Hi, next project for you: a disinfection spraying mobile robot for hospitals, stations and public service halls. It drives a mapped indoor route by itself and fogs the rooms with dilute hypochlorous acid or hydrogen peroxide, so that night crews needn't carry a sprayer. We sell through dealers, who service on site with hand tools, so motors and battery must come out without stripping the machine. Plan on 200 a year. We're a sheet-metal and plastics fabricator. Hardened moulds are out at that number, and assembly is by hand.

Keep it within 480 mm wide, 530 mm deep and 1,500 mm high, and under 65 kg empty. It has to turn on the spot inside a 600 mm circle. It carries 16 kg of liquid, puts out at least 2.5 litres of fog an hour, drives at 0.8 m/s and works three hours on a charge. Staff fill it from a can without lifting that above waist height. Draining should leave less than 0.3 litres in the tank. It backs onto our existing dock: two contacts 44 mm apart, 155 mm above the floor, 29.4 V and up to 8 A.

Floors are hard and often polished, with ramps of 1 in 12 and door sills of 10 mm. Stations have stairs, and it must never drive down them. From full speed on the level, any stop has to take less than half a metre. With no power it must stand still on the ramp, full, yet staff must be able to free it and push it away. People will lean on it, so I'd like it to stay upright, empty, when pushed at the height of its controls with a fifth of its own weight.

The designer's answer:

**1. What the route asks of the base**

I estimate 50 kg dry, so 66 kg full.
- Ramp: 66 × 9.81 × 0.083 = 54 N at the tyres. On a radius of 85 mm that is 4.6 N m, or 2.3 N m a wheel.
- Energy: 285 W for three hours is 855 Wh.
- Turning: every outer corner must stay within 300 mm of the turning centre.

**2. Drive wheels in the middle, corners cut off**

Two driven wheels turn the robot on the spot about the middle of their axle. With the axle 150 mm further back, the front corners would sweep a circle of about 800 mm, so it stays central, with casters before and behind.

The body is 400 by 440 mm and the bumper adds 13 mm. Square corners would still sweep 2 × √(213² + 233²) = 631 mm. Cutting 75 mm off each corner brings this to about 535 mm. The eight-sided plan runs from skirt to console.

**3. Hub motors on sprung carriers**

A worm gearmotor would hold the ramp, but nobody could push the robot. I take 170 mm hub motors with no gearing: 6 N m rated, 15 N m peak, and 90 rpm for 0.8 m/s.

Two wheels and four casters make six points on the floor, so the wheels must be sprung.
- Four springs of 6.0 N/mm, pressed 11.5 mm, give 275 N. With about 76 N of wheels and carriers, 350 N stands on the tyres.
- Each carrier slides 5 mm up and 7.8 mm down on two 12.7 mm posts. With the front casters on a 10 mm sill, the tyres need 5.4 mm of the way down.
- The tyre stands 46 mm outside the posts. In plain bushes 60 mm long, at a friction of 0.2, about 2 × 0.2 × 46/60 = 31 % of the wheel load would go into friction. Long linear ball bushes avoid that.
- An aluminium clamp with two screws holds each axle's flat against its carrier, and the motor comes out downward.

**4. Standing still without power, and stopping before stairs**

Each motor has a spring-applied 4 N m brake. The pair gives 8 N m against the ramp's 4.6. A yellow knob at the rear lifts both through Bowden cables: 10 mm of pull on a 58 mm lever. Its contact also opens the stop loop, so the robot can't drive with its brakes lifted by hand.

The stop button drops the relay that feeds wheels, pump and atomizer, and goes straight to the driver's torque-off input. The brakes then give 8/0.085 = 94 N, which stops 66 kg in 0.22 m, plus the roll while they close.

For stairs, two laser sensors look down through the scanner's slot from 238 mm at 22°. They see the floor 570 mm ahead of the front casters. The driver brakes at 0.8 m/s², which takes 0.40 m plus about 0.03 m of delay, and leaves 140 mm. Three floor sensors in the pan's front flare catch edges met at a crawl or in a turn.

**5. Fog without heat, liquid kept low**

Boiling off 2.5 litres an hour takes 2.5 × 2.26 MJ / 3,600 s = 1.6 kW, which no battery of this size gives for three hours. A six-head ultrasonic atomizer makes 3 litres an hour from 180 W.

A tank up at the head could feed it by gravity, but lifting 16 of 66 kg by about 0.6 m raises the centre of mass by about 0.15 m. The tank stays low. It holds about 19 litres: the 16, and room for what runs back from above.

A submerged pump lifts 2 litres a minute into a small chamber. An overflow pipe holds 75 mm over the floor of the atomizer's well and returns the rest. When the pump stops, the chamber runs back through it, except for what stands in the well.

A blower draws outside air through a filter and a closed pipe, so no fog is pulled across the electronics. It pushes the fog up a 63 mm duct into the head, which shares it among two side nozzles, 35° upward, and six jets in the crown.

The tank and what is welded to it are HDPE; chamber, duct and head are PP. Both stand up to the liquid and can be welded.

**6. A folded skin on a welded frame**

Large plastic shells would need large moulds. Folded 1.21 mm steel needs none. The shells screw to the rims of two 2.66 mm plates, joined by four 19 mm square tubes. The tower lands on four studs and is held by four nuts.

A rear door reaches filler, drain, pump and atomizer. The filler leans 45° toward it, with its mouth about 600 mm above the floor. With the front skirt off, the front shell drops out from under the console, so the tower's boards can be reached with the head in place.

**7. Battery, dock and leads**

The dock's 29.4 V suits a lithium pack of 25.9 V nominal. At 35 Ah it holds 906 Wh. It lies between the wheels and slides out at the rear. Blocking diodes keep the dock contacts dead away from the dock.

Motor leads have a loop for the suspension's travel. Power and data leads climb one side of the tower, and the drip tray drains on the other.

**8. How the pieces are made**
- Pan, frame plates, skirts, shells, door, console: laser cut, folded, powder coated. The deck is the same but stays flat. M4 threads in 2.66 mm plate have 3.8 turns, enough for skin screws.
- Front skirt: the scanner's slot keeps a web while it is folded, milled away afterwards.
- Tank, fog chamber, neck with head: rotomoulded shut with round edges, then opened on the mill.
- Plinth, drip tray: vacuum formed with 3° of draft. Like rotomoulding, this needs no hardened mould.
- Lid, pump flange, guide plate: laser cut PP sheet.
- Pipes: sawn PP and HDPE, welded in.
- Carriers, clamps: sawn and milled aluminium. Guide posts: hard-chromed shafting, faced and tapped.
- Bought: motors with brakes, casters, ball bushes, battery, driver, computer, sensors, screen, pump, blower, atomizer.

**9. Order of assembly**
1. Casters and floor sensors on the pan; then carriers, posts, springs and battery cage; close with the deck.
2. Motors from below, battery from the rear.
3. Driver, boards and scanner on the deck.
4. Welded frame onto its studs.
5. Drip tray, tank and strap; chamber and strap; atomizer and lid.
6. Board tray and harness.
7. Rear skirt, and rear shell with door and air intake.
8. Console with plinth, neck and head, lowered over the duct.
9. Front shell, then front skirt.

In service, with the robot on blocks, a motor leaves downward after two screws and its brake cable, once its lead is unplugged from the driver behind the front skirt. For the battery, the rear skirt is eased back after eight screws, both brake cables are unhooked and the skirt's leads are taken off; the battery's own door then comes away after two. Pump and atomizer come out by thumb screws, once their leads are unplugged and the hose above the pump's flange is off.

**10. Check against the brief**

| Target | Verdict |
|---|---|
| 480 × 530 × 1,500 mm | Met: 426 × 467 × 1,332 mm over bumper, dock contacts and head |
| 65 kg empty | To be weighed: estimated 50 kg; adding up the groups gives nearer 57 |
| 600 mm turning circle | Met: about 535 mm |
| 16 kg of liquid | Met: about 19 litres of room |
| 2.5 l/h of fog | Atomizer rated 3 l/h; output and spread at the head to be tested |
| 0.8 m/s | Met: 90 rpm on 170 mm tyres |
| Three hours | To be tested: 906/285 = 3.2 h with a new, full battery, but the drop across the charging diodes leaves it a little short of full. Three hours take 855/906 = 94 % of the charge, which an ageing pack won't hold, so the robot needs a larger one before release |
| Filling below waist height | Met: mouth at about 600 mm |
| Under 0.3 litres left in the tank | To be tested: the pickup ends 3 mm over the floor, about 0.2 litres |
| Dock | Met: 155 mm high, 44 mm apart, with a 10 A fuse for the 8 A |
| Ramp, full, no power | Met on a dry floor: 8 N m against 4.6, or 5.1 if the dry mass is 57 kg. The tyres then need a friction of 59/350 = 0.17, to be tested wet |
| Freed and pushed by hand | Met: the knob needs no power. On the ramp, full, staff then have 54 N to hold, or 59 N with 57 kg dry |
| Motors and battery out without stripping | Met: for either, one skirt with its leads and the brake cables, then two screws; the tower stays on |
| 10 mm sill | To be tested: full, from rest, the tyres need a friction of about 0.57, and 0.70 if the dry mass is 57 kg. A wet floor may not give it, so all four casters must get larger wheels, or the tyres stronger springs |
| Stop within 0.5 m, level | Met by calculation on a dry floor: 0.43 m by the driver, about 0.3 m by the brakes, which need a friction of 94/350 = 0.27. To be tested on a wet, polished floor |
| Stairs | To be tested: the lasers' return from polished floor at 22° is uncertain; no return stops the robot. The rear has no floor sensors, so it may back only onto its dock |
| Push of a fifth of its weight | Missed |

The push fails because the line from front caster to tyre passes 147 mm from the middle with the casters trailing. At 935 mm that allows 147/935 = 16 % at best, and I expect about 14 %. The front casters can't move out under the facets as the rear ones do, because the flare there aims the floor sensors. Before release, the wheels must move out and the controls down, until every line between neighbouring wheels passes at least a fifth of the controls' height from the centre of mass, however the casters are swivelled, plus an allowance for the lean on the springs. Wheels alone won't do: 0.2 × 935 = 187 mm, and with 40 mm for hub and skirt and 13 mm for the bumper, tyres that far out already take 2 × (187 + 40 + 13) = 480 mm. The model doesn't have these changes yet: its wheels and controls are still where the push fails. No robot goes out among people until an empty one has stood the push from every side.

Other trade-offs:
- Down the ramp, full, the spring brakes alone need over half a metre from 0.8 m/s, so the route must hold the robot to 0.5 m/s there. The 94 − 54 = 40 N left over then stop 66 kg in 0.21 m, or in 0.26 m if the dry mass is 57 kg, plus the roll while the brakes close.
- Empty, it nods on its springs when they close.
- At a sharp ramp crest the tyres would need 6.8 mm of upward travel and have 5, so it rocks. This stays open: the spring seats must become 1.8 mm shorter, and the lean that this adds counts in the push.

design.py (build123d, millimetres) builds the pieces and their assembly, and ends with product, the parts list, where each made piece names the folder of its shop programs. Its other words: bodies: what moves as one, the first standing still; joins: how the copies of a body hold; joints: a tree, each at 0 in the pose drawn; after: joints that move first; holds_by: the pair that keeps a setting, or hand, or load; stops: copies that meet at the end of a range; couples: gears, screws, belts and cables; rolls: how it runs on the floor; springs: their two ends; cables: drawn only; order: each copy with the way it comes from, and how far; show: about six seconds of the product at work; comes_out: pulls right out; along: threaded on before the wire is fixed; bends: pressed aside as the other moves; carries: the load of its use; yearly: how many are made in a year; spec: the ratings, loads, sizes and flows of such a product; drives: what moves each axis; tools: tool points with their payload. Part 1 of 4:

FILE: design.py
"""Disinfection spraying mobile robot: a two-wheel base, a folded steel tower with tank and ultrasonic fog unit, and a three-way fog head."""

import functools
import math

from build123d import *


# ---- Skin: one eight-sided plan from skirt to console
WIDTH, DEPTH, FACET = 400, 440, 75
SKIN, SKIN_R = 1.21, 1.6  # 18 gauge steel, and its inside bend radius
PLATE, PLATE_R = 2.66, 2.66  # 12 gauge steel
SEAM = 0.6
EDGE_BREAK = 0.3  # on the cut edges that a hand can meet
SIDE_SEAM = 1.5
# The walls are named as a person sees them who faces the screen; wheels and casters by the robot's own left and right.
FRONT, FRONT_RIGHT, RIGHT, REAR_RIGHT, REAR, REAR_LEFT, LEFT, FRONT_LEFT = range(8)
SKIRT_Z, WAIST_Z, SHELL_TOP = 98, 283, 912
SLOT_Z, SLOT_H, SLOT_END = 230, 26, 45
BUMPER_Z, BUMPER_H, BUMPER_OUT, BUMPER_END = 100, 25, 13, -128
TWIN_SONAR_Z, TWIN_SONAR_PITCH, TWIN_SONAR_D, TWIN_SONAR_STUDS = 168, 22, 16, 60
SONAR_Z, SONAR_D = 760, 16
CONSOLE_Z, BROW_Z, CHIN_Z, CHEEK_Z, SCREEN_TILT = 935, 784, 752, 880, 30
CONSOLE_PLAY, CONSOLE_LAP = 1, 5  # a side, for four coats of powder and the scatter of folding
CONSOLE_INSET = -(SKIN + CONSOLE_PLAY)
SCREEN, SCREEN_BODY, SCREEN_GLASS, SCREEN_VIEW = (236, 164, 5), (220, 146, 30), (190, 130), (176, 110)
SCREEN_SEAL, SCREEN_LIFT, SCREEN_SCREWS = 3, 2, (196, 56)  # the foam seal, free and squeezed
SLOPE_SCREWS = 280  # one on each side of the screen
CAMERA_Z, CAMERA_GLASS, CAMERA_STUDS = 769, (84, 14), 108
BUTTON_X, BUTTON_Y, PANEL_D, KEYWAY = 145, 55, 22, (3.2, 24.1)  # IEC 60947-5-1 panel hole, 22.3, and its keyway

# ---- Plinth, neck and head
NECK_Y = 30
PLINTH, PLINTH_H, PLINTH_R, PLINTH_WALL, PLINTH_HOLE = 210, 36, 26, 3.2, 84
PLINTH_SEAL, PLINTH_LIFT, PLINTH_SEAL_W, PLINTH_SEAL_OUT = 3, 2, 12, 2  # the foam ring under its rim: free, squeezed, width, margin
NECK_Z, NECK_WALL = CONSOLE_Z + PLINTH_H, 3.5
FOOT, FOOT_CUT, FOOT_H, FOOT_RISE = 194, 22, 15, 14
NECK, NECK_CUT, NECK_R = 156, 38, 14
# The flare: height, half width, how round, lean from upright.
FLARE = [(1172, 78, 0, 0), (1184, 79, 0.08, 10), (1196, 83, 0.3, 27), (1209, 93, 0.7, 44), (1223, 109, 1, 54)]
HEAD_R, HEAD_LOW, HEAD_HIGH, HEIGHT = 121, 1231, 1298, 1332
DOME_R = (HEAD_R**2 + (HEIGHT - HEAD_HIGH) ** 2) / (2 * (HEIGHT - HEAD_HIGH))
CAP_D, CAP_HOLE, CAP_Z, CAP_JETS, CAP_JET_D, CAP_JET_CIRCLE = 112, 96, 1323, 6, 16, 62
CAP_LEAD_L, CAP_LEAD_ANGLE, CAP_LEAD_R = 1.4, 18, 0.5  # ISO 3601-2 lead-in for the cap's O-ring, and the round on both its edges
NOZZLE_D, NOZZLE_BORE, NOZZLE_L, NOZZLE_ANGLE, NOZZLE_X, NOZZLE_Z = 52, 42, 52, 35, 142, 1284
NOZZLE_SEAT = NOZZLE_L + 2  # the bore ends clear of the cone under the head
NECK_SCREWS, NECK_HOLE, RIVET_NUT_D, SLEEVE, SLEEVE_HOLE, ANTENNA_Y = 110, 72, 7, (9.525, 6.325), 10.5, -40

# ---- Running gear
WHEEL_D, WHEEL_W, TRACK = 170, 45, 320
AXLE_D, AXLE_FLAT, AXLE_Z = 15, 6, WHEEL_D / 2
HUB_DISH, BRAKE_D = 12, 80  # the motor stands outboard in its tyre, with the brake inboard of it
HUB_RING_D = 119  # the steel ring behind the motor's magnets
BRAKE_ARM, BRAKE_ARM_X, BRAKE_LUG, BOWDEN_D, BOWDEN_R = 58, 132, (20, 28), 4, 50  # the brake's release lever, the lug for its cable, and the cable's bends
RELEASE_L, RELEASE_PULL, RELEASE_CABLES = 30, 10, 5  # the knob that frees both brakes
BRAKE_SWING = math.degrees(RELEASE_PULL / BRAKE_ARM)
CASTER_X, CASTER_Y, CASTER_H, CASTER_D, CASTER_TRAIL = 95, 168, 68, 50, 16
CASTER_PLATE, CASTER_PLATE_T, CASTER_HOLES, CASTER_CROWN = 47, 2, 35, 10.5
REAR_CASTER = (132, 162)  # out under the rear facet, with its plate along it
PAN_INSET, PAN_RIM, PAN_TOP = 22, 124, CASTER_H + PLATE
PAN_CASTER_INSET, WHEEL_WELL_X = 6, 127  # the pan's rear facets stand steeper, for the casters
DECK_TOP = 200
DECK_Z = DECK_TOP - PLATE
CARRIER, CARRIER_L, CARRIER_H, CARRIER_X, CARRIER_Z = 31.75, 120, 46.4, 114, AXLE_Z + AXLE_FLAT
CLAMP_L, CLAMP_H, CLAMP_SCREWS, CLAMP_GAP, SADDLE = 44, 19.05, 30, 0.5, AXLE_D + 0.04
GUIDE_D, GUIDE_PITCH, BUSH_D, BUSH_L = 12.7, 90, 22.225, 60.3  # linear ball bush LMB8LUU
CIRCLIP_BORE, CIRCLIP_T, CIRCLIP_GROOVE, BUSH_PLAY, BUSH_CHAMFER = 20.85, 1.07, 1.17, 0.1, 0.3
BUSH_Z = CARRIER_Z + (CARRIER_H - BUSH_PLAY - BUSH_L) / 2
TRAVEL, BUFFER_D, BUFFER_BORE, BUFFER_H = 5, 18, 12.3, 5.5  # the short way up makes the tyres the robot's outriggers
BOOT_D, BOOT_WALL, BOOT_CUFFS, BOOT_GRIP = 30, 1, (3, 5), 0.2
SEAT_D, SEAT_T, SEAT_SKIRT, SEAT_BORE = 26, 2.5, 4, 13.5
SPRING_Z = BUSH_Z + BUSH_L + SEAT_T
# 69 N each: 350 N stands on the tyres, for the grip that takes the casters over a 10 mm sill with the tank full
SPRING_D, SPRING_WIRE, SPRING_COILS, SPRING_FREE, SPRING_FITTED = 25, 2.5, 5, 62, DECK_Z - SPRING_Z
POST_D, POST_L, POST_THREAD, DECK_POSTS, SPACERS, SPACER_STUD = 15.875, DECK_Z - PAN_TOP, 16, (320, 230), (330, 180), 13

# ---- Base electrics
BATTERY, BATTERY_PLAY, STRAP_W, STRAP_FOOT, STRAP_Y = (140, 270, 105), 2, 30, 22, 80
PAD, PAD_SQUEEZED, BATTERY_PADS, TANK_PADS, CHAMBER_PADS = (60, 28, 5), 3.5, 64, 170, 100
HATCH_W, HATCH_H, HATCH_Y, HATCH_SCREWS = 144, 40, BATTERY[1] / 2 + PAD_SQUEEZED, (90, 168)
DRIVER, DRIVER_Y, DRIVER_HOLES, DRIVER_END_SOCKET, DRIVER_TOP_SOCKETS = (150, 97, 31), -20, (120, 109), (-28, 13), (110, 70)
LIDAR_Y, LIDAR_HOLES = -178, 74
BULKHEAD, BULKHEAD_Y, BULKHEAD_FOOT, BULKHEAD_WAYS, BULKHEAD_LEAD_D = (390, 58), -99.5, 24, [(-95, 26), (0, 26), (95, 26)], 4
BULKHEAD_SEAL_W, BULKHEAD_SEAL_PRESS = 16, (1, 2.5)  # its squeeze at the sides and at the top
STAIR_X, STAIR_Y, STAIR_Z, STAIR_DIP, STAIR_TOE, STAIR_TAB = 160, -147, 238, 22, 12, 28
CONTACT_Z, CONTACT_PITCH, CONTACT_D, CONTACT_H, CONTACT_STEM, CONTACT_BLOCK, CONTACT_SCREWS = 155, 44, 25, 4, 22, (120, 40, 9.53), 100
M6_NUT, TERMINAL_T, TERMINAL_ARM = 5.2, 0.8, 10
KEY_X, KEY_Z = 92, 155
REAR_SENSOR_PITCH, REAR_SENSOR_Z = 50, 232
BOARD_T, BOARD_EDGE, BOARD_CORNER, STANDOFF_L = 1.6, 5, 3, 10
POWER_BOARD, POWER_BOARD_AT = (150, 100), (-70, 110)
IO_BOARD, BASE_IO_AT = (100, 80), (72, 110)
# The four heavy plugs lie flat at the board's edges, and the rest stand upright.
POWER_PLUGS = {"battery": (-35, 33.6), "dock": (50, 36.9), "driver": (-34, -36), "atomizer": (-55, -37), "tower": (-62, 9.5), "key": (-55, 35),
               "docked": (66, 31), "base": (66, 18), "precharge": (66, 5), "run": (66, -8), "release": (66, -18), "live": (66, -28)}
XT60_PITCH, XT30_PITCH = 7.2, 5
IO_PLUGS = {"supply": (-42, 14), "bus 1": (-42, -2), "bus 2": (-42, -18), "sonar 1": (42, 9), "sonar 2": (42, -9),
            **{f"out {k + 1}": (-21 + 14 * k, 33) for k in range(4)}, **{f"in {k + 1}": (-21 + 14 * k, -33) for k in range(4)}}
GROMMET_D, HOSE_HOLE, HOSE_D, BUMPER_SPIGOT = 32, 14, 10, 9
DECK_WAYS = [(-108, 0), (108, 0), (-105, 187), (-20, 187), (102, -78)]

# ---- Tower frame
FLOOR_Z, FLOOR_RIM, DOOR_SILL = 262, 303, 294
FLOOR_TOP = FLOOR_Z + PLATE
SHELF_TOP, SHELF_RIM = 682, 655
LEG, LEG_WALL, LEG_R, LEGS = 19.05, 1.6, 2.5, (360, 240)
FLOOR_WAYS, SHELF_WAYS = [(-170, -5), (-170, 42)], [(-135, -160), (-60, -165), (60, -165), (135, -160)]
SHELF_NOTCH, SHELF_WINDOW, SHELF_WINDOW_X, SERVICE_SOCKETS = (210, 104), (200, 56), 150, (250, 130)
TRAY, TRAY_T, TRAY_Z, TRAY_LIP, TRAY_SCREWS, TRAY_WAY = (380, 280), PLATE, 500, 11, 200, (148, -10)
LEG_HOLES = [TRAY_Z - FLOOR_TOP + k * TRAY_SCREWS / 2 for k in (-1, 1)]
RIVET_NUT_HEAD = 1
TRAY_Y = -(LEGS[1] + LEG) / 2 - RIVET_NUT_HEAD - TRAY_T
# Units on the board tray: place, size, screw spacing. The terminal block stands on end, and every socket has 60 free for its plug and lead.
COMPUTER, TERMINALS = ((-75, 65), (130, 90, 38), 144), ((-160, -78), (84, 24, 24), 98)
CONVERTER, BOOSTER, FOG_IO_AT = ((-46, -100), (74, 56, 26), 88), ((75, -70), (110, 70, 34), 124), (85, 55)
DOOR, DOOR_Z, DOOR_GAP, DOOR_LIP, HINGE_PITCH, HINGE_STUDS, HINGE_T, LOCK_X = (201, 570), 583.5, 1.5, 12, 440, (24, 22), 5, -76
HINGE_X, HINGE_STUD_L, BACKING = (DOOR[0] + DOOR_GAP) / 2, 11, (16, 80, 4.76)
LOCK_FLATS, CAM_PLAY = 20, 0.4
VENT, VENT_PITCH, DOOR_VENT_Y, SPEAKER_Z, SPEAKER_STUDS, GRILLE_D = (48, 5), (56, 11), 70, 760, 50, 3.5
# Screws through the skin: wall, place along it, height. M4 has 3.8 turns in 12 gauge plate, which strip at twice its preload.
LOW_Z, SKIRT_SCREW_Z, SHELL_SCREW_Z, SHELF_SCREW_Z, CONSOLE_SCREW_Z = 112, 274, 293, 668, 896
FRONT_SKIRT_SCREWS = [(wall, way * u, z) for wall, way in ((RIGHT, -1), (LEFT, 1)) for u, z in ((110, LOW_Z), (110, SKIRT_SCREW_Z), (16, SKIRT_SCREW_Z))]
REAR_SKIRT_SCREWS = [(wall, -u, z) for wall, u, z in FRONT_SKIRT_SCREWS] + [(REAR, u, LOW_Z) for u in (-90, 90)]
FRONT_SHELL_SCREWS = [(wall, way * u, z) for wall, way in ((RIGHT, -1), (LEFT, 1)) for u, z in ((110, SHELL_SCREW_Z), (16, SHELL_SCREW_Z), (16, SHELF_SCREW_Z))]
REAR_SHELL_SCREWS = [(wall, -u, z) for wall, u, z in FRONT_SHELL_SCREWS] + [(wall, 0, SHELF_SCREW_Z) for wall in (REAR_RIGHT, REAR_LEFT)]
FRONT_SHELL_SCREWS += [(wall, 0, SHELF_SCREW_Z) for wall in (FRONT_RIGHT, FRONT_LEFT)]
FRONT_CONSOLE_SCREWS = [(RIGHT, -90, CONSOLE_SCREW_Z), (LEFT, 90, CONSOLE_SCREW_Z)]
REAR_CONSOLE_SCREWS = [(wall, u, CONSOLE_SCREW_Z) for wall, u in ((RIGHT, 90), (LEFT, -90), (REAR, -95), (REAR, 95))]

# ---- Fog unit
TANK, TANK_Y, TANK_R, TANK_WALL, TANK_SLOPE = (280, 260, 300), 15, 25, 4, 70  # 19 litres: the rated 16, and what runs back from the chamber
DRIP_TRAY, DRIP_WALL, DRIP_DRAIN, NIPPLE_D, CHOCK, CHOCK_PITCH = (292, 336, 22), 2.4, (133, 112), 8, (19.05, 40), 180
DRIP_Y = DEPTH / 2 - SKIN - PLATE - 0.5 - DRIP_TRAY[1] / 2  # it reaches the door's sill, under filler and drain
TANK_Z = FLOOR_TOP + DRIP_WALL
TANK_TOP = TANK_Z + TANK[2]
TANK_STRAP_X, TANK_STRAP_Y, CHAMBER_STRAP_X, CHAMBER_STRAP_Y = 155.5, -54, 101, -66
HOOP_W, HOOP_T, HOOP_R, HOOP_FOOT, HOOP_SCREW = 38.1, 3.175, 4, 14.5, 8.5
TANK_STOP = (120, 26, 24)
FILLER_THREAD, FILLER_PITCH, FILLER_THREAD_L, FILLER_BORE, FILLER_H, FILLER_HOLE, FILLER_LEAN = 64, 3, 16, 52, 93, 60, 45
STRAINER_SEAT, CAP_SEAL, CAP_SEAL_SQUEEZED = (55, 1.2), 3, 2
DRAIN_AT, DRAIN_HOLE, G_HALF, G_HALF_PITCH = (60, 45), 28, 20.955, 1.814  # ISO 228 G1/2
DRAIN_SEAL, DRAIN_SEAL_SQUEEZED, DRAIN_BORE, VALVE_CENTRE = (27, 21, 2), 1.6, 12, 13
PICKUP_D, PICKUP_FALL, PICKUP_GAP = 16, 30, 3
DRAIN_HOSE, DRAIN_HOSE_BEND, DRAIN_HOSE_RUN, DRAIN_HOSE_RISE, HOLDER, HOLDER_RISE = (16, 12), 50, 112, 230, (25.4, 9.525), 150
FLOAT_HOLE, FLOAT_D, TANK_FLOATS, CHAMBER_FLOATS = 22, 16, [(1, -15, 42), (1, -15, 240)], [(-1, 66, 40), (1, 66, 76)]
CHAMBER, CHAMBER_Y, CHAMBER_R, CHAMBER_WALL, CHAMBER_MOUTH, MOUTH_Z = (192, 200, 200), -16, 12, 4, (140, 72), 128
WELL, WELL_Y, WELL_R, WELL_BLEND, ATOMIZER, LIQUID_DEPTH = (146, 100, 24), -33, 8, 3, (130, 84, 34), 75
GASKET_T, GASKET_SQUEEZED, COVER_T, NUT_HEAD_HOLE, THUMB_SCREW_L = 6, 4, 8, 11, 20
LID, LID_SCREWS, LID_LEAD_X, LEAD_HOLE, LEAD_D = (164, 118), (104, 96), 20, 22, 6
BAFFLE, BAFFLE_X, BAFFLE_TAB, BAFFLE_TABS = (60, 6, 130), 61, 14, 36
BLOWER_Y, BLOWER_Z, BLOWER_PORT, BLOWER_SCREWS, BLOWER_SEAL, BLOWER_LIFT, BLOWER_W, BLOWER_INLET = 16, 122, 28, 64, 3, 2, 33, 52
INTAKE_SEAL, INTAKE_SEAL_SQUEEZED, FILTER, FILTER_SCREWS = (74, 9), 6, (86, 10), 71.5  # the filter guard of an 80 mm fan
DUCT_D, DUCT_WALL, DUCT_TOP = 63, 2, 1215
DUCT_Z, WELL_FLOOR = SHELF_TOP + CHAMBER[2] - CHAMBER_WALL, SHELF_TOP - WELL[2] + CHAMBER_WALL
OVERFLOW_AT, OVERFLOW_D, OVERFLOW_WALL, OVERFLOW_HOLE = (45, 40), 32, 2, 40
WEIR_Z, OVERFLOW_Z = WELL_FLOOR + LIQUID_DEPTH, TANK_TOP - 12
FLANGE_AT, FLANGE, FLANGE_SCREWS, PUMP_HOLE, FEED_OFFSET, PUMP_LEAD_OFFSET = (-55, 16), 96, 72, 66, 10, -18
FEED_AT, FEED_D, FEED_BORE, FEED_L, FEED_HOSE, HOSE_GRIP, CLIP_W = (FLANGE_AT[0], FLANGE_AT[1] + FEED_OFFSET), 12, 8, 48, (16, 11), 18, 6
PUMP_Z, PUMP_H = TANK_Z + TANK_WALL, 60
# The feed pipes in the pump's flange and in the chamber's floor; the hoses below them, from end to end.
FEED_PIPES_Z = (TANK_TOP + GASKET_SQUEEZED + (COVER_T - FEED_L) / 2, SHELF_TOP + CHAMBER_WALL - FEED_L)
PUMP_HOSE_Z, FEED_HOSE_Z = (PUMP_Z + PUMP_H - HOSE_GRIP, FEED_PIPES_Z[0] + HOSE_GRIP), (FEED_PIPES_Z[0] + FEED_L - HOSE_GRIP, FEED_PIPES_Z[1] + HOSE_GRIP)
CLEAR = {3: 3.4, 4: 4.5, 5: 5.5, 6: 6.6}  # ISO 273 clearance holes
CLINCH_HOLE, STANDOFF_HOLE = 5.4, 4.2
SHELL_NUT_D, SHELL_NUT_HEAD, SHELL_NUT_L = 6, 0.8, 10  # the heads of the M4 rivet nuts take up the console's play
RELIEF_R, RELIEF_W = 2.3, 2  # at the root of an M6 stud
UP, DOWN = (Align.CENTER, Align.CENTER, Align.MIN), (Align.CENTER, Align.CENTER, Align.MAX)


# ---- Places

def tan(degrees):
    return math.tan(math.radians(degrees))


def plan(inset):
    """The eight corners of the tower's plan; wall k runs from corner k to corner k + 1."""
    w, d, c = WIDTH / 2 - inset, DEPTH / 2 - inset, FACET - inset * (2 - math.sqrt(2))
    return [(c - w, -d), (w - c, -d), (w, c - d), (w, d - c), (w - c, d), (c - w, d), (-w, d - c), (-w, c - d)]


def on_wall(wall, along, z, inset=0.0):
    """A place on a wall, with x along it, y up and z outward."""
    a, b = (Vector(*plan(inset)[k % 8], z) for k in (wall, wall + 1))
    way = (b - a).normalized()
    return Plane((a + b) / 2 + way * along, x_dir=way, z_dir=way.cross(Vector(0, 0, 1))).location


def grid(across, along, x=0.0, y=0.0):
    """The corners of a rectangle."""
    return [(x + i * across / 2, y + j * along / 2) for i in (-1, 1) for j in (-1, 1)]


def pair(pitch, x=0.0, y=0.0):
    return [(x - pitch / 2, y), (x + pitch / 2, y)]


def level(points, z):
    return [Pos(x, y, z) for x, y in points]


def spots(place, points, z=0.0):
    return [place * Pos(x, y, z) for x, y in points]


def board_holes(size, at=(0, 0)):
    return grid(size[0] - 2 * BOARD_EDGE, size[1] - 2 * BOARD_EDGE, *at)


FLIP = Rot(180, 0, 0)
SLOPE_RISE = CONSOLE_Z - BROW_Z
ON_SLOPE = Pos(0, plan(CONSOLE_INSET)[0][1] + SLOPE_RISE / 2 * tan(SCREEN_TILT), BROW_Z + SLOPE_RISE / 2) * Rot(90 - SCREEN_TILT, 0, 0)
ON_TRAY = Pos(0, TRAY_Y, TRAY_Z) * Rot(90, 0, 0)
ON_DOOR = on_wall(REAR, 0, DOOR_Z)
ON_TANK, ON_CHAMBER = Pos(0, TANK_Y, TANK_Z), Pos(0, CHAMBER_Y, SHELF_TOP)
AT_NOZZLES = [Pos(0, NECK_Y) * Rot(0, 0, turn) * Pos(NOZZLE_X, 0, NOZZLE_Z) * Rot(0, 90 - NOZZLE_ANGLE, 0) for turn in (180, 0)]
AT_WHEELS = [Plane((side * TRACK / 2, 0, AXLE_Z), x_dir=(0, 0, 1), z_dir=(side, 0, 0)).location for side in (-1, 1)]
AT_HUBS = [wheel * Pos(0, 0, HUB_DISH) for wheel in AT_WHEELS]
AT_HINGES = [Pos(HINGE_X, DEPTH / 2 + HINGE_T, DOOR_Z + k * HINGE_PITCH / 2) for k in (-1, 1)]
AT_HINGE_STUDS = [[on_wall(REAR, -HINGE_X - side * HINGE_STUDS[0] / 2, DOOR_Z + k * HINGE_PITCH / 2 + j * HINGE_STUDS[1] / 2) for k in (-1, 1) for j in (-1, 1)] for side in (1, -1)]
AT_BACKINGS = [on_wall(REAR, -HINGE_X - side * HINGE_STUDS[0] / 2, DOOR_Z + k * HINGE_PITCH / 2) for side in (1, -1) for k in (-1, 1)]
AT_LOCK, AT_KEY, AT_RELEASE = on_wall(REAR, -LOCK_X, DOOR_Z), on_wall(REAR, -KEY_X, KEY_Z), on_wall(REAR_LEFT, 0, KEY_Z)
AT_SONARS = [on_wall(wall, 0, SONAR_Z) for wall in (FRONT_LEFT, FRONT_RIGHT)]
AT_TWIN_SONAR, AT_CONTACTS = on_wall(FRONT, 0, TWIN_SONAR_Z), on_wall(REAR, 0, CONTACT_Z)
AT_DOCK_CAMERA, AT_REAR_SONAR = (on_wall(REAR, k * REAR_SENSOR_PITCH / 2, REAR_SENSOR_Z) for k in (1, -1))
PAN_FLARE = math.degrees(math.atan2(PAN_INSET - SKIN, SKIRT_Z - CASTER_H))
AT_CLIFFS = [on_wall(wall, 0, (CASTER_H + SKIRT_Z) / 2, (PAN_INSET + SKIN) / 2) * Rot(PAN_FLARE, 0, 0) for wall in (FRONT_LEFT, FRONT, FRONT_RIGHT)]
AT_STAIRS = [Pos(side * STAIR_X, STAIR_Y, STAIR_Z) * Rot(0, 0, side * STAIR_TOE) * Rot(90 + STAIR_DIP, 0, 0) for side in (-1, 1)]
ON_BULKHEAD = Pos(0, BULKHEAD_Y - PLATE, DECK_TOP) * Rot(90, 0, 0)
AT_BUMPER_LEAD = on_wall(FRONT, CASTER_X, BUMPER_Z + BUMPER_H / 2)
AT_CAMERA, AT_SPEAKER = on_wall(FRONT, 0, CAMERA_Z, CONSOLE_INSET), on_wall(REAR_LEFT, 0, SPEAKER_Z)
AT_STOP, AT_LAMP, AT_ANTENNA = Pos(-BUTTON_X, BUTTON_Y, CONSOLE_Z), Pos(BUTTON_X, BUTTON_Y, CONSOLE_Z), Pos(0, ANTENNA_Y, CONSOLE_Z)
AT_DRAIN = Pos(DRAIN_AT[0], TANK[1] / 2, DRAIN_AT[1]) * Rot(-90, 0, 0)
AT_SOCKETS = level(pair(SERVICE_SOCKETS[0], 0, SERVICE_SOCKETS[1]), SHELF_TOP)
# On the tank, and on the chamber, each from its own foot.
AT_FILLER_HOLE = Pos(0, (TANK[1] - TANK_SLOPE) / 2, TANK[2] - TANK_SLOPE / 2) * Rot(-FILLER_LEAN, 0, 0)
AT_PUMP_HOLE, AT_RETURN = (Pos(x, y - TANK_Y, TANK[2]) for x, y in (FLANGE_AT, OVERFLOW_AT))
AT_MOUTH = Pos(0, CHAMBER[1] / 2, MOUTH_Z) * Rot(-90, 0, 0)
AT_BLOWER = Plane((CHAMBER[0] / 2, BLOWER_Y, BLOWER_Z), x_dir=(0, 0, 1), z_dir=(1, 0, 0)).location
FLANGE_HOLES, LID_HOLES, BLOWER_HOLES = grid(FLANGE_SCREWS, FLANGE_SCREWS), grid(*LID_SCREWS), [(0, y) for y, _ in pair(BLOWER_SCREWS)]
BLOWER_AXIS = Pos(24, 0, 48) * Rot(90, 0, 0)
AT_SCROLL = ON_CHAMBER * AT_BLOWER * Pos(0, 0, BLOWER_LIFT)
AT_INLET = AT_SCROLL * BLOWER_AXIS * Pos(0, 0, BLOWER_W / 2)
AT_INTAKE = on_wall(REAR_RIGHT, 0, AT_INLET.position.Z)
INTAKE_STUB_L = (AT_INTAKE.position.X - AT_INLET.position.X) * math.sqrt(2) - SKIN
INTAKE_KNEE = (AT_INTAKE * Pos(0, 0, -SKIN - INTAKE_STUB_L)).position
INTAKE_PIPE_L = INTAKE_KNEE.Y - AT_INLET.position.Y - INTAKE_SEAL_SQUEEZED
AT_TANK_FLOATS = [Pos(side * TANK[0] / 2, y, z) * Rot(0, side * 90, 0) for side, y, z in TANK_FLOATS]
AT_CHAMBER_FLOATS = [Pos(side * CHAMBER[0] / 2, y, z) * Rot(0, side * 90, 0) for side, y, z in CHAMBER_FLOATS]
CASTERS, GUIDES = [(side * x, y) for side in (-1, 1) for x, y in ((CASTER_X, -CASTER_Y), REAR_CASTER)], grid(2 * CARRIER_X, GUIDE_PITCH)
AT_CASTER_PLATES = [Pos(x, y, CASTER_H) * Rot(0, 0, 45 if y > 0 else 0) for x, y in CASTERS]
CASTER_SCREWS = [(spot.position.X, spot.position.Y) for plate in AT_CASTER_PLATES for spot in spots(plate, grid(CASTER_HOLES, CASTER_HOLES))]
CAGE_SCREWS = grid(BATTERY[0] + 2 * (SKIN + BATTERY_PLAY) + STRAP_FOOT, 2 * STRAP_Y) + [(0, -(BATTERY[1] + STRAP_FOOT) / 2 - SKIN)]
HATCH_HOLES = pair(HATCH_SCREWS[0], 0, HATCH_SCREWS[1])
TANK_SCREWS, CHAMBER_SCREWS = pair(2 * (TANK_STRAP_X + HOOP_SCREW), 0, TANK_STRAP_Y), pair(2 * (CHAMBER_STRAP_X + HOOP_SCREW), 0, CHAMBER_STRAP_Y)
POWER_BOARD_HOLES = board_holes(POWER_BOARD) + [(0, y) for _, y in board_holes(POWER_BOARD)[:2]]
DECK_STANDOFFS = [(x + POWER_BOARD_AT[0], y + POWER_BOARD_AT[1]) for x, y in POWER_BOARD_HOLES] + board_holes(IO_BOARD, BASE_IO_AT)
DECK_UNIT_SCREWS = grid(*DRIVER_HOLES, 0, DRIVER_Y) + pair(LIDAR_HOLES, 0, LIDAR_Y)
TRAY_UNIT_SCREWS = [spot for at, _, pitch in (COMPUTER, CONVERTER, BOOSTER) for spot in pair(pitch, *at)] + [(x, y) for y, x in pair(TERMINALS[2], *TERMINALS[0][::-1])]
EAR, SOCKET_Z = 3, 18  # a bought unit's fixing ears, and the height of its sockets


# ---- Features

def holes(places, d, reach=8.0):
    """Holes through the sheet or wall at each place."""
    with Locations(*places):
        Cylinder(d / 2, 2 * reach, mode=Mode.SUBTRACT)


def windows(places, length, width, radius, reach=8.0):
    with BuildSketch() as window:
        RectangleRounded(length, width, radius) if 2 * radius < width else SlotOverall(length, width)
    cutter = Solid.extrude(Pos(0, 0, -reach) * window.face(), (0, 0, 2 * reach))
    add([place * cutter for place in places], mode=Mode.SUBTRACT)


def turned(profile):
    """A solid of revolution about z, from (radius, z) points."""
    with BuildPart() as part:
        with BuildSketch(Plane.XZ):
            with BuildLine():
                Polyline(*profile, close=True)
            make_face()
        revolve(axis=Axis.Z)
    return part.part


def slab(length, width, height, radius, z=0.0, x=0.0, y=0.0):
    """A block with round upright corners."""
    with BuildPart() as part:
        with BuildSketch(Plane.XY.offset(z)):
            with Locations((x, y)):
                RectangleRounded(length, width, radius)
        extrude(amount=height)
    return part.part


def tube(outer, bore, length, z=0.0):
    return turned([(bore / 2, z), (outer / 2, z), (outer / 2, z + length), (bore / 2, z + length)])


def mitred_pipe(outer, bore, length, start, end):
    """A pipe along z, its ends sawn at these angles; the length is taken on its axis."""
    with BuildPart() as part:
        add(tube(outer, bore, length + 4 * outer, -2 * outer))
        split(bisect_by=Plane((0, 0, 0), z_dir=(-tan(start), 0, 1)), keep=Keep.TOP)
        split(bisect_by=Plane((0, 0, length), z_dir=(-tan(end), 0, 1)), keep=Keep.BOTTOM)
    return part.part


def folded(panels, outward, t, r, edge_break=0):
    """Sheet metal. Panels are corner points on the show face; the first faces outward, and each later one starts with
    the edge on which it hangs. That edge becomes a bend of inside radius r; other shared edges become corner seams.
    With edge_break, the whole outline is chamfered on both faces."""
    loops = [[Vector(p) for p in panel] for panel in panels]
    sides = lambda loop: list(zip(loop, loop[1:] + loop[:1]))
    normal = lambda loop: sum((a.cross(b) for a, b in sides(loop)), Vector()).normalized()
    find = lambda a, b, count: next(((i, j) for i in range(count) for j, (p, q) in enumerate(sides(loops[i])) if (p - a).length + (q - b).length < 1e-4), None)
    if normal(loops[0]).dot(Vector(outward)) < 0:
        loops[0].reverse()
    for k, loop in enumerate(loops[1:], 1):
        if not find(loop[1], loop[0], k):
            loops[k] = [loop[1], loop[0], *loop[:1:-1]]
    normals, flats, bends = [normal(loop) for loop in loops], [], []
    for k, loop in enumerate(loops):
        backs, ways = [], [(b - a).normalized() for a, b in sides(loop)]
        for j, (a, b) in enumerate(sides(loop)):
            i, edge = find(b, a, len(loops)) or (k, j)
            angle, convex = normals[k].get_angle(normals[i]), normals[k].cross(normals[i]).dot(b - a) > 0
            hangs = j == 0 and i < k
            backs.append(0 if i == k else (r + t * convex) * tan(angle / 2) if hangs or edge == 0 and k < i else t * tan(angle / 2) + SEAM / 3)
            if hangs:
                bends.append((k, i, edge, angle, convex))
        flats.append([p + (ways[j] * backs[j - 1] - ways[j - 1] * backs[j]) / ways[j - 1].cross(ways[j]).dot(normals[k]) for j, p in enumerate(loop)])
    solids = [Solid.extrude(Face(Wire.make_polygon(flat)), -n * t) for flat, n in zip(flats, normals)]
    if edge_break:
        bent = {side for k, i, edge, *_ in bends for side in ((k, 0), (i, edge))}
        for k, flat in enumerate(flats):
            free = [(a + b) / 2 - normals[k] * depth for j, (a, b) in enumerate(sides(flat)) if (k, j) not in bent for depth in (0, t)]
            solids[k] = solids[k].chamfer(edge_break, None, [e for e in solids[k].edges() if any((e.center() - p).length < 1e-4 for p in free)])
    for k, i, edge, angle, convex in bends:
        (a, b), (c, d), n = sides(flats[k])[0], sides(flats[i])[edge], normals[k]
        way = (b - a).normalized()
        a, b = a + way * max(0, (d - a).dot(way)), b + way * min(0, (c - b).dot(way))
        axis = Axis(a - n * (r + t), way) if convex else Axis(a + n * r, -way)
        section = Face(Wire.make_polygon([a, b, b - n * t, a - n * t]))
        solids.append(Solid.revolve(section.chamfer_2d(edge_break, edge_break, section.vertices()) if edge_break else section, angle, axis))
    return solids[0].fuse(*solids[1:]).clean()


def upright(a, b, z0, z1):
    """A panel that hangs on its edge a to b at z0 and runs to z1."""
    return [(*a, z0), (*b, z0), (*b, z1), (*a, z1)]


def half_wrap(way, bottom, tops):
    """Panels of half the tower's wall: the front (way 1) or the rear (way -1), two facets and two half sides."""
    a, b = plan(0)[1:3]
    at = lambda side, p, z: (side * p[0], way * p[1], z)
    end, knee = (b[0], -SIDE_SEAM / 2), (b[0], b[1] + 20)
    panels = [[at(-1, a, bottom), at(1, a, bottom), at(1, a, tops[0]), at(-1, a, tops[0])]]
    for s in (-1, 1):
        panels.append([at(s, a, bottom), at(s, a, tops[0]), at(s, b, tops[1]), at(s, b, bottom)])
        panels.append([at(s, b, bottom), at(s, b, tops[1]), *[at(s, knee, tops[2])] * (tops[2] > tops[1]), at(s, end, tops[2]), at(s, end, bottom)])
    return folded(panels, (0, -way, 0), SKIN, SKIN_R)


def pan(z, rim):
    """An eight-sided plate, flanged all round to lie against the skin."""
    corners = plan(SKIN)
    flanges = [upright(corners[k], corners[(k + 1) % 8], z, rim) for k in range(8)]
    return folded([[(*p, z) for p in corners], *flanges], (0, 0, z - rim), PLATE, PLATE_R)


def strap_leg(a, b, top, foot, t):
    """A strap's leg from its edge a to b down to z = 0, and its foot."""
    return [upright(a, b, top, t), [(*a, t), (*b, t), (b[0] + foot[0], b[1] + foot[1], t), (a[0] + foot[0], a[1] + foot[1], t)]]


def strip(width, points):
    """Panels of a strip along x that is bent at (y, z) points; the first two points bound its first panel."""
    return [[(-width / 2, *a), (width / 2, *a), (width / 2, *b), (-width / 2, *b)] for a, b in zip(points, points[1:])]


def cut_edges(part, t, rounds=()):
    """Both sides of outline and windows of a sheet t thick, and of the round holes of these sizes; the other holes are covered by what goes through them."""
    beside = {}
    for face in part.faces():
        for edge in face.edges():
            beside.setdefault(edge, []).append(face)
    wanted = lambda edge: round(2 * edge.radius, 2) in rounds if edge.is_closed else edge.length > 4 * t
    square = lambda edge, faces: faces[0].normal_at(edge @ 0.5).get_angle(faces[-1].normal_at(edge @ 0.5)) > 45
    return ShapeList(edge for edge, faces in beside.items() if wanted(edge) and square(edge, faces))


def skin_holes(screws, d, inset=0.0):
    holes([on_wall(*screw, inset) for screw in screws], d, 5)


# ---- Base

def make_chassis_pan(edge_break=EDGE_BREAK):
    """Carries casters, guide posts and battery; its rim flares out to the skirts, and is open at the rear for the battery."""
    low, high, out_by = plan(PAN_INSET), plan(SKIN), (PAN_INSET - PAN_CASTER_INSET) * math.sqrt(2)
    for k, (u, v) in enumerate(((0, 1), (1, 0), (-1, 0), (0, 1)), REAR_RIGHT):
        low[k] = (low[k][0] + u * out_by, low[k][1] + v * out_by)
    well_x, well_y, bay_x, bay_y = WHEEL_WELL_X, WHEEL_D / 2 + 7, CARRIER_X - 22, CLAMP_L / 2 + 4
    well = [(low[2][0], -well_y), (well_x, -well_y), (well_x, -bay_y), (bay_x, -bay_y), (bay_x, bay_y), (well_x, bay_y), (well_x, well_y), (low[2][0], well_y)]
    gap_x, rear = HATCH_W / 2 + 1, low[REAR][1]
    gap = [(gap_x, rear), (gap_x, rear - 6), (-gap_x, rear - 6), (-gap_x, rear)]
    panels = [[(*p, CASTER_H) for p in (*low[:3], *well, *low[3:5], *gap, *low[5:7], *[(-x, -y) for x, y in well], low[7])]]
    rims = [(low[k], low[(k + 1) % 8], high[k], high[(k + 1) % 8]) for k in range(8) if k not in (RIGHT, REAR, LEFT)]
    rims += [(low[k], (side * gap_x, rear), high[k], (side * gap_x, high[k][1])) for k, side in ((4, 1), (5, -1))]
    rims += [(low[k], (low[k][0], math.copysign(well_y, low[k][1])), high[k], (high[k][0], math.copysign(well_y, low[k][1]))) for k in (2, 3, 6, 7)]
    for a, b, c, d in rims:
        panels += [[(*a, CASTER_H), (*b, CASTER_H), (*d, SKIRT_Z), (*c, SKIRT_Z)], upright(c, d, SKIRT_Z, PAN_RIM)]
    with BuildPart() as part:
        add(folded(panels, (0, 0, -1), PLATE, PLATE_R, edge_break))
        holes(level(GUIDES + grid(*DECK_POSTS), CASTER_H), CLEAR[6], 4)
        holes(level(CASTER_SCREWS, CASTER_H), CLEAR[5], 4)
        holes(level(CAGE_SCREWS, CASTER_H), 4)
        holes(level(HATCH_HOLES, CASTER_H), CLEAR[4])
        holes(AT_CLIFFS, SONAR_D + 0.3, 4)
        holes(level([DRIP_DRAIN], CASTER_H), HOSE_HOLE, 4)
        holes([AT_BUMPER_LEAD], 10)
        skin_holes([s for s in FRONT_SKIRT_SCREWS + REAR_SKIRT_SCREWS if s[2] == LOW_Z], 4)
    return part.part


def make_base_deck():
    """Closes the running gear, and carries lidar, wheel driver and boards"""
    with BuildPart() as part:
        with BuildSketch():
            Polygon(*plan(4), align=None)
            fillet(vertices(), 6)
        extrude(amount=PLATE)
        holes(GUIDES + grid(*DECK_POSTS) + grid(*SPACERS), CLEAR[6])
        holes(DECK_UNIT_SCREWS, 4)
        holes(DECK_STANDOFFS, STANDOFF_HOLE)
        holes(DECK_WAYS, GROMMET_D)
        holes([DRIP_DRAIN], HOSE_HOLE)
    return part.part


def make_bulkhead():
    """Shuts the scanner's open bay off from driver and boards. The front posts' screws hold its foot, and its two tabs aim the stair sensors"""
    w, s, toe = BULKHEAD[0] / 2, STAIR_TAB / 2, BULKHEAD_Y - BULKHEAD_FOOT
    drop = (STAIR_Z - DECK_TOP) / math.cos(math.radians(STAIR_DIP))
    tabs = [[spot.position for spot in spots(sensor, [(-s, -drop), (s, -drop), (s, s), (-s, s)])] for sensor in AT_STAIRS]
    root = lambda p, side: (p.X - side * (toe - p.Y) * tan(STAIR_TOE), toe, DECK_TOP)
    wings = [p for side, (a, b, *_) in zip((-1, 1), tabs) for p in (root(a, side), a, b, root(b, side))]
    foot = [(-w, BULKHEAD_Y, DECK_TOP), (-w, toe, DECK_TOP), *wings, (w, toe, DECK_TOP), (w, BULKHEAD_Y, DECK_TOP)]
    with BuildPart() as part:
        add(folded([foot, upright((-w, BULKHEAD_Y), (w, BULKHEAD_Y), DECK_TOP, DECK_TOP + BULKHEAD[1]), *tabs], (0, 0, -1), PLATE, PLATE_R))
        holes(level(grid(*DECK_POSTS)[::2], DECK_TOP), CLEAR[6], 4)
        holes(spots(ON_BULKHEAD, BULKHEAD_WAYS), LEAD_HOLE, 4)
        holes(AT_STAIRS, SONAR_D + 0.3, 4)
    return part.part


def make_bulkhead_seal():
    """Stuck on the bulkhead; its edge presses on the tower's floor and on both sides of the skirt"""
    width, height = WIDTH - 2 * (SKIN - BULKHEAD_SEAL_PRESS[0]), FLOOR_Z + BULKHEAD_SEAL_PRESS[1] - DECK_TOP - PLATE - PLATE_R
    with BuildPart() as part:
        with BuildSketch():
            Rectangle(width, height, align=(Align.CENTER, Align.MIN))
            Rectangle(width - 2 * BULKHEAD_SEAL_W, height - BULKHEAD_SEAL_W, align=(Align.CENTER, Align.MIN), mode=Mode.SUBTRACT)
        extrude(amount=GASKET_T)
    return part.part


def make_front_skirt(edge_break=EDGE_BREAK):
    with BuildPart() as part:
        add(half_wrap(1, SKIRT_Z, [WAIST_Z - SEAM] * 3))
        # The scanner's slot runs across the front and both facets.
        windows([on_wall(FRONT, 0, SLOT_Z)], WIDTH, SLOT_H, 3)
        windows([on_wall(FRONT_RIGHT, SLOT_END - FACET, SLOT_Z), on_wall(FRONT_LEFT, FACET - SLOT_END, SLOT_Z)], 2 * FACET, SLOT_H, 3)
        holes(spots(AT_TWIN_SONAR, pair(TWIN_SONAR_PITCH)), TWIN_SONAR_D + 0.5)
        holes(spots(AT_TWIN_SONAR, pair(TWIN_SONAR_STUDS)), 3)
        holes([AT_BUMPER_LEAD], 8)
        skin_holes(FRONT_SKIRT_SCREWS, CLEAR[5])
        if edge_break:
            chamfer(cut_edges(part, SKIN), edge_break)
    return part.part


def make_rear_skirt(edge_break=EDGE_BREAK):
    """With the dock contacts, the key switch, the brake release, and the camera and sonar by which the robot backs onto its dock"""
    with BuildPart() as part:
        add(half_wrap(-1, SKIRT_Z, [WAIST_Z - SEAM] * 3))
        windows([AT_CONTACTS], CONTACT_PITCH + 26, 26, 6)
        holes(spots(AT_CONTACTS, pair(CONTACT_SCREWS)), CLINCH_HOLE)
        holes([AT_KEY, AT_RELEASE], PANEL_D + 0.3)
        with Locations(AT_KEY):
            Box(KEYWAY[0], KEYWAY[1] - (PANEL_D + 0.3) / 2, 8, align=(Align.CENTER, Align.MIN, Align.CENTER), mode=Mode.SUBTRACT)
        holes([AT_DOCK_CAMERA, AT_REAR_SONAR], SONAR_D + 0.3)
        skin_holes(REAR_SKIRT_SCREWS, CLEAR[5])
        if edge_break:
            chamfer(cut_edges(part, SKIN), edge_break)
    return part.part


def post_ends(profile, length, top=True):
    """A turned post with an M6 hole in its foot and, if top, in its head."""
    with BuildPart() as part:
        add(turned(profile))
        for end in [Pos(0, 0, 0) * FLIP, Pos(0, 0, length)][: 1 + top]:
            add(end * turned([(0, 0), (3.5, 0), (3, -0.5), (3, -POST_THREAD), (2.5, -POST_THREAD), (2.5, -POST_THREAD - 4), (0, -POST_THREAD - 5.5)]), mode=Mode.SUBTRACT)
    return part.part


def plain_post(d):
    r = d / 2
    return post_ends([(0, 0), (r - 0.5, 0), (r, 0.5), (r, POST_L - 0.5), (r - 0.5, POST_L), (0, POST_L)], POST_L)


def make_guide_post():
    """Linear shafting, sold hardened, hard-chromed and ground to g6 over the chrome; tapped in its soft core"""
    return plain_post(GUIDE_D)


def make_deck_post():
    return plain_post(POST_D)


def make_tower_spacer():
    """Its M6 stud is the dowel on which the tower lands"""
    r, h = POST_D / 2, FLOOR_Z - DECK_TOP
    stud = [(RELIEF_R, h), (RELIEF_R, h + RELIEF_W), (3, h + RELIEF_W), (3, h + SPACER_STUD - 0.8), (2.2, h + SPACER_STUD), (0, h + SPACER_STUD)]
    return post_ends([(0, 0), (r - 0.5, 0), (r, 0.5), (r, h - 0.5), (r - 0.5, h), *stud], h, top=False)


def make_wheel_carrier():
    """The axle's flat bears on its underside, and its height is that between the bushes' circlips"""
    with BuildPart() as part:
        Box(CARRIER, CARRIER_L, CARRIER_H, align=UP)
        with Locations((0, 0, CARRIER_H)):
            with GridLocations(1, GUIDE_PITCH, 1, 2):
                CounterSinkHole(BUSH_D / 2, BUSH_D / 2 + BUSH_CHAMFER, counter_sink_angle=90)
        holes([(y, x) for x, y in pair(CLAMP_SCREWS)], 5, POST_THREAD + 4)
        holes([(y, x) for x, y in pair(CLAMP_SCREWS)], 6, POST_THREAD)
    return part.part


def make_axle_clamp():
    """Draws the axle's flat up against the carrier; with its two screws out, the motor drops through the wheel well"""
    with BuildPart() as part:
        with BuildSketch(Plane.YZ):
            with Locations((0, AXLE_FLAT - CLAMP_GAP - CLAMP_H / 2)):
                Rectangle(CLAMP_L, CLAMP_H)
            with Locations((0, AXLE_D / 2)):
                SlotCenterToCenter(AXLE_D, SADDLE, rotation=90, mode=Mode.SUBTRACT)
        extrude(amount=CARRIER / 2, both=True)
        holes([(y, x) for x, y in pair(CLAMP_SCREWS)], CLEAR[6], CLAMP_H)
    return part.part


def spring_seat_profile():
    """The outside from the tip down, and the inside from the skirt up."""
    r, socket, top = BUFFER_D / 2, BUSH_D / 2 - 0.06, SEAT_T + SPRING_FITTED - BUFFER_H - TRAVEL
    return ([(r - 0.5, top), (r, top - 0.5), (r, SEAT_T), (SEAT_D / 2, SEAT_T), (SEAT_D / 2, -SEAT_SKIRT)],
            [(socket + 0.4, -SEAT_SKIRT), (socket, 0.4 - SEAT_SKIRT), (socket, 0), (SEAT_BORE / 2, 0), (SEAT_BORE / 2, top)])


def make_spring_seat():
    """Pressed on the bush; it guides the spring, and its tip meets the upper buffer"""
    outside, inside = spring_seat_profile()
    return turned(outside + inside)


def make_buffer():
    return tube(BUFFER_D, BUFFER_BORE, BUFFER_H)


def make_suspension_spring():
    """The room that its coils take"""
    return tube(SPRING_D, SPRING_D - 2 * SPRING_WIRE, SPRING_FITTED)


def make_battery_strap():
    """A five-footed cage, open at the rear, into which the battery slides"""
    w, d, top, s, spine = BATTERY[0] / 2 + SKIN + BATTERY_PLAY, BATTERY[1] / 2 + SKIN, BATTERY[2] + BATTERY_PLAY + SKIN, STRAP_W / 2, 24
    side = [p for y in (-STRAP_Y, STRAP_Y) for p in ((spine, y - s), (w, y - s), (w, y + s), (spine, y + s))]
    half = [(spine, -d), *side[:-1]]
    panels = [[(*p, top) for p in half + [(-x, y) for x, y in half[::-1]]], *strap_leg((-spine, -d), (spine, -d), top, (0, 2 - STRAP_FOOT), SKIN)]
    for k in (-1, 1):
        for y in (-STRAP_Y, STRAP_Y):
            panels += strap_leg((k * w, y - s), (k * w, y + s), top, (k * (STRAP_FOOT - 2), 0), SKIN)
    with BuildPart() as part:
        add(folded(panels, (0, 0, 1), SKIN, SKIN_R))
        holes(CAGE_SCREWS, CLEAR[4], 2)
    return part.part


def make_battery_door():
    """Presses the battery home through two pads, and closes the gap in the pan's rim; screwed from below"""
    knee, lip = (DEPTH / 2 - PAN_INSET, 0), (DEPTH / 2 - 4, SKIRT_Z - PAN_TOP - 2)
    with BuildPart() as part:
        add(folded(strip(HATCH_W, [(HATCH_Y, HATCH_H), (HATCH_Y, 0), knee, lip]), (0, -1, 0), PLATE, PLATE_R))
        holes(HATCH_HOLES, 4)
    return part.part


def make_strap_pad():
    """Foam, two each on the battery's door and under the straps of tank and chamber"""
    return slab(*PAD, 4, -PAD[2])


def make_contact_block():
    """Insulates the dock contacts from the skirt"""
    with BuildPart() as part:
        add(slab(*CONTACT_BLOCK, 8))
        holes(pair(CONTACT_PITCH), CLEAR[6], 20)
        holes(pair(CONTACT_SCREWS), CLEAR[4], 20)
    return part.part


def make_dock_contact():
    r = CONTACT_D / 2
    return turned([(0, CONTACT_H), (r - 1.5, CONTACT_H), (r, CONTACT_H - 1.5), (r, 0), (RELIEF_R, 0), (RELIEF_R, -RELIEF_W), (3, -RELIEF_W), (3, 0.8 - CONTACT_STEM), (2.2, -CONTACT_STEM), (0, -CONTACT_STEM)])


def bare_board(size, screws):
    with BuildPart() as part:
        add(slab(*size, BOARD_T, BOARD_CORNER))
        holes(screws, 3.2)
    return part.part


def make_power_board():
    """Fuses, stop relay with its precharge and return diode, and the charging diodes"""
    return bare_board(POWER_BOARD, POWER_BOARD_HOLES)


def make_control_board():
    """One in the base and one in the tower: four switched outputs, four inputs, two sonar ports, RS-485"""
    return bare_board(IO_BOARD, board_holes(IO_BOARD))

# ---- Tower

def make_tower_floor():
    """Foot of the welded frame; its rim backs the seam between skirts and shells"""
    with BuildPart() as part:
        add(pan(FLOOR_Z, FLOOR_RIM))
        windows([on_wall(REAR, 0, FLOOR_RIM)], DOOR[0] + 16, 2 * (FLOOR_RIM - DOOR_SILL), 4)
        holes(level(grid(*SPACERS), FLOOR_Z), CLEAR[6] + 0.4, 4)
        holes(level(TANK_SCREWS, FLOOR_Z), 4)
        holes(level(FLOOR_WAYS, FLOOR_Z), GROMMET_D, 4)
        holes(level([DRIP_DRAIN], FLOOR_Z), NIPPLE_D + 0.4)
        screws = FRONT_SKIRT_SCREWS + REAR_SKIRT_SCREWS + FRONT_SHELL_SCREWS + REAR_SHELL_SCREWS
        skin_holes([s for s in screws if FLOOR_Z < s[2] < FLOOR_RIM], 4)
    return part.part


def make_frame_leg():
    """All four are alike; in the front pair, the holes take the board tray's rivet nuts"""
    with BuildPart() as part:
        with BuildSketch():
            RectangleRounded(LEG, LEG, LEG_R)
            RectangleRounded(LEG - 2 * LEG_WALL, LEG - 2 * LEG_WALL, LEG_R - LEG_WALL, mode=Mode.SUBTRACT)
        extrude(amount=SHELF_TOP - PLATE - FLOOR_TOP)
        holes([Pos(0, -LEG / 2, z) * Rot(90, 0, 0) for z in LEG_HOLES], RIVET_NUT_D, 3)
    return part.part


def make_tank_stop():
    """Ahead of the drip tray, as the floor's rim is behind it; it holds the full tank when the robot runs into something"""
    with BuildPart() as part:
        add(folded(strip(TANK_STOP[0], [(TANK_STOP[1], 0), (0, 0), (0, TANK_STOP[2])]), (0, 0, -1), PLATE, PLATE_R))
    return part.part


def make_chamber_shelf():
    """Head of the welded frame; the screw on each facet of the tower goes into its rim."""
    with BuildPart() as part:
        add(pan(SHELF_TOP, SHELF_RIM))
        windows([ON_CHAMBER * Pos(0, WELL_Y)], WELL[0] + 2 * WELL_BLEND, WELL[1] + 2 * WELL_BLEND, WELL_R + WELL_BLEND)
        holes(level([OVERFLOW_AT], SHELF_TOP), OVERFLOW_HOLE)
        holes(level([FEED_AT], SHELF_TOP), FEED_HOSE[0] + 14)
        holes(level(CHAMBER_SCREWS, SHELF_TOP), 4)
        holes(level(SHELF_WAYS, SHELF_TOP), GROMMET_D)
        holes(AT_SOCKETS, SONAR_D + 0.3)
        # The notch leaves room for a can over the filler; the windows let a driver down to the tower's nuts and the tank's strap.
        windows([Pos(0, DEPTH / 2, SHELF_TOP)], SHELF_NOTCH[0], DEPTH - 2 * SHELF_NOTCH[1], 20, 40)
        windows([Pos(x, 0, SHELF_TOP) * Rot(0, 0, 90) for x in (-SHELF_WINDOW_X, SHELF_WINDOW_X)], *SHELF_WINDOW, 20)
        skin_holes([s for s in FRONT_SHELL_SCREWS + REAR_SHELL_SCREWS if s[2] == SHELF_SCREW_Z], 4)
    return part.part


def make_board_tray():
    """Stands between the tank and the tower's electronics"""
    w, h = TRAY[0] / 2, TRAY[1] / 2
    lips = [upright((-w, y), (w, y), -TRAY_T, TRAY_LIP) for y in (-h, h)]
    with BuildPart() as part:
        add(folded([[(-w, -h, -TRAY_T), (w, -h, -TRAY_T), (w, h, -TRAY_T), (-w, h, -TRAY_T)], *lips], (0, 0, -1), TRAY_T, PLATE_R))
        holes(grid(LEGS[0], TRAY_SCREWS), CLEAR[6])
        holes(TRAY_UNIT_SCREWS, CLINCH_HOLE)
        holes(board_holes(IO_BOARD, FOG_IO_AT), STANDOFF_HOLE)
        holes([TRAY_WAY], GROMMET_D)
    return part.part


def make_front_shell(edge_break=EDGE_BREAK):
    with BuildPart() as part:
        add(half_wrap(1, WAIST_Z, [CHIN_Z + CONSOLE_LAP, CHEEK_Z + CONSOLE_LAP, SHELL_TOP]))
        holes(AT_SONARS, SONAR_D + 0.3)
        skin_holes(FRONT_SHELL_SCREWS, CLEAR[5])
        skin_holes(FRONT_CONSOLE_SCREWS, SHELL_NUT_D)
        if edge_break:
            chamfer(cut_edges(part, SKIN), edge_break)
    return part.part


def make_rear_shell(edge_break=EDGE_BREAK):
    """With the door's opening, the blower's air inlet and the speaker's grille"""
    with BuildPart() as part:
        add(half_wrap(-1, WAIST_Z, [SHELL_TOP] * 3))
        windows([ON_DOOR], DOOR[0] + 2 * DOOR_GAP, DOOR[1] + 2 * DOOR_GAP, 2)
        holes([AT_INTAKE], DUCT_D - 2 * DUCT_WALL)
        holes(spots(AT_INTAKE, grid(FILTER_SCREWS, FILTER_SCREWS)), CLEAR[4])
        holes([AT_SPEAKER * spot for radius, count in ((7, 6), (16, 12)) for spot in PolarLocations(radius, count).local_locations], GRILLE_D)
        holes(spots(AT_SPEAKER, grid(SPEAKER_STUDS, SPEAKER_STUDS)), 3)
        holes(AT_HINGE_STUDS[0], CLEAR[4])
        skin_holes(REAR_SHELL_SCREWS, CLEAR[5])
        skin_holes(REAR_CONSOLE_SCREWS, SHELL_NUT_D)
        if edge_break:
            chamfer(cut_edges(part, SKIN, (GRILLE_D, DUCT_D - 2 * DUCT_WALL)), edge_break)
    return part.part


def make_door(edge_break=EDGE_BREAK):
    """Opens on filler, drain, pump and the fog chamber's lid"""
    w, h = DOOR[0] / 2, DOOR[1] / 2
    corners = [(-w, -h), (w, -h), (w, h), (-w, h)]
    lips = [upright(corners[k - 1], corners[k], 0, -DOOR_LIP) for k in range(4)]
    with BuildPart() as part:
        add(folded([[(*p, 0) for p in corners], *lips], (0, 0, 1), SKIN, SKIN_R))
        holes([ON_DOOR.inverse() * stud for stud in AT_HINGE_STUDS[1]], CLEAR[4], 2)
        with BuildSketch():
            with Locations((-LOCK_X, 0)):
                Circle((PANEL_D + 0.3) / 2)
                Rectangle(LOCK_FLATS + 0.2, 2 * PANEL_D, mode=Mode.INTERSECT)
        extrude(amount=2, both=True, mode=Mode.SUBTRACT)
        windows([Pos(0, DOOR_VENT_Y) * spot for spot in GridLocations(*VENT_PITCH, 2, 6).local_locations], *VENT, VENT[1])
        if edge_break:
            chamfer(cut_edges(part, SKIN), edge_break)
    return part.part


def make_hinge_backing():
    """Spreads a hinge's pull over the thin skin, one behind each leaf"""
    with BuildPart() as part:
        add(slab(*BACKING, 3))
        holes([(0, y) for y, _ in pair(HINGE_STUDS[1])], CLEAR[4])
    return part.part


def make_door_keeper():
    """The door shuts on it, and the lock's cam catches behind it"""
    x = DOOR[0] / 2 + DOOR_GAP + 1
    steps, h = [(x + 18, -SKIN), (x, -SKIN), (x, -DOOR_LIP), (x - 11, -DOOR_LIP)], 30
    with BuildPart() as part:
        add(folded([[(a[0], -h, a[1]), (a[0], h, a[1]), (b[0], h, b[1]), (b[0], -h, b[1])] for a, b in zip(steps, steps[1:])], (0, 0, 1), SKIN, SKIN_R))
    return part.part
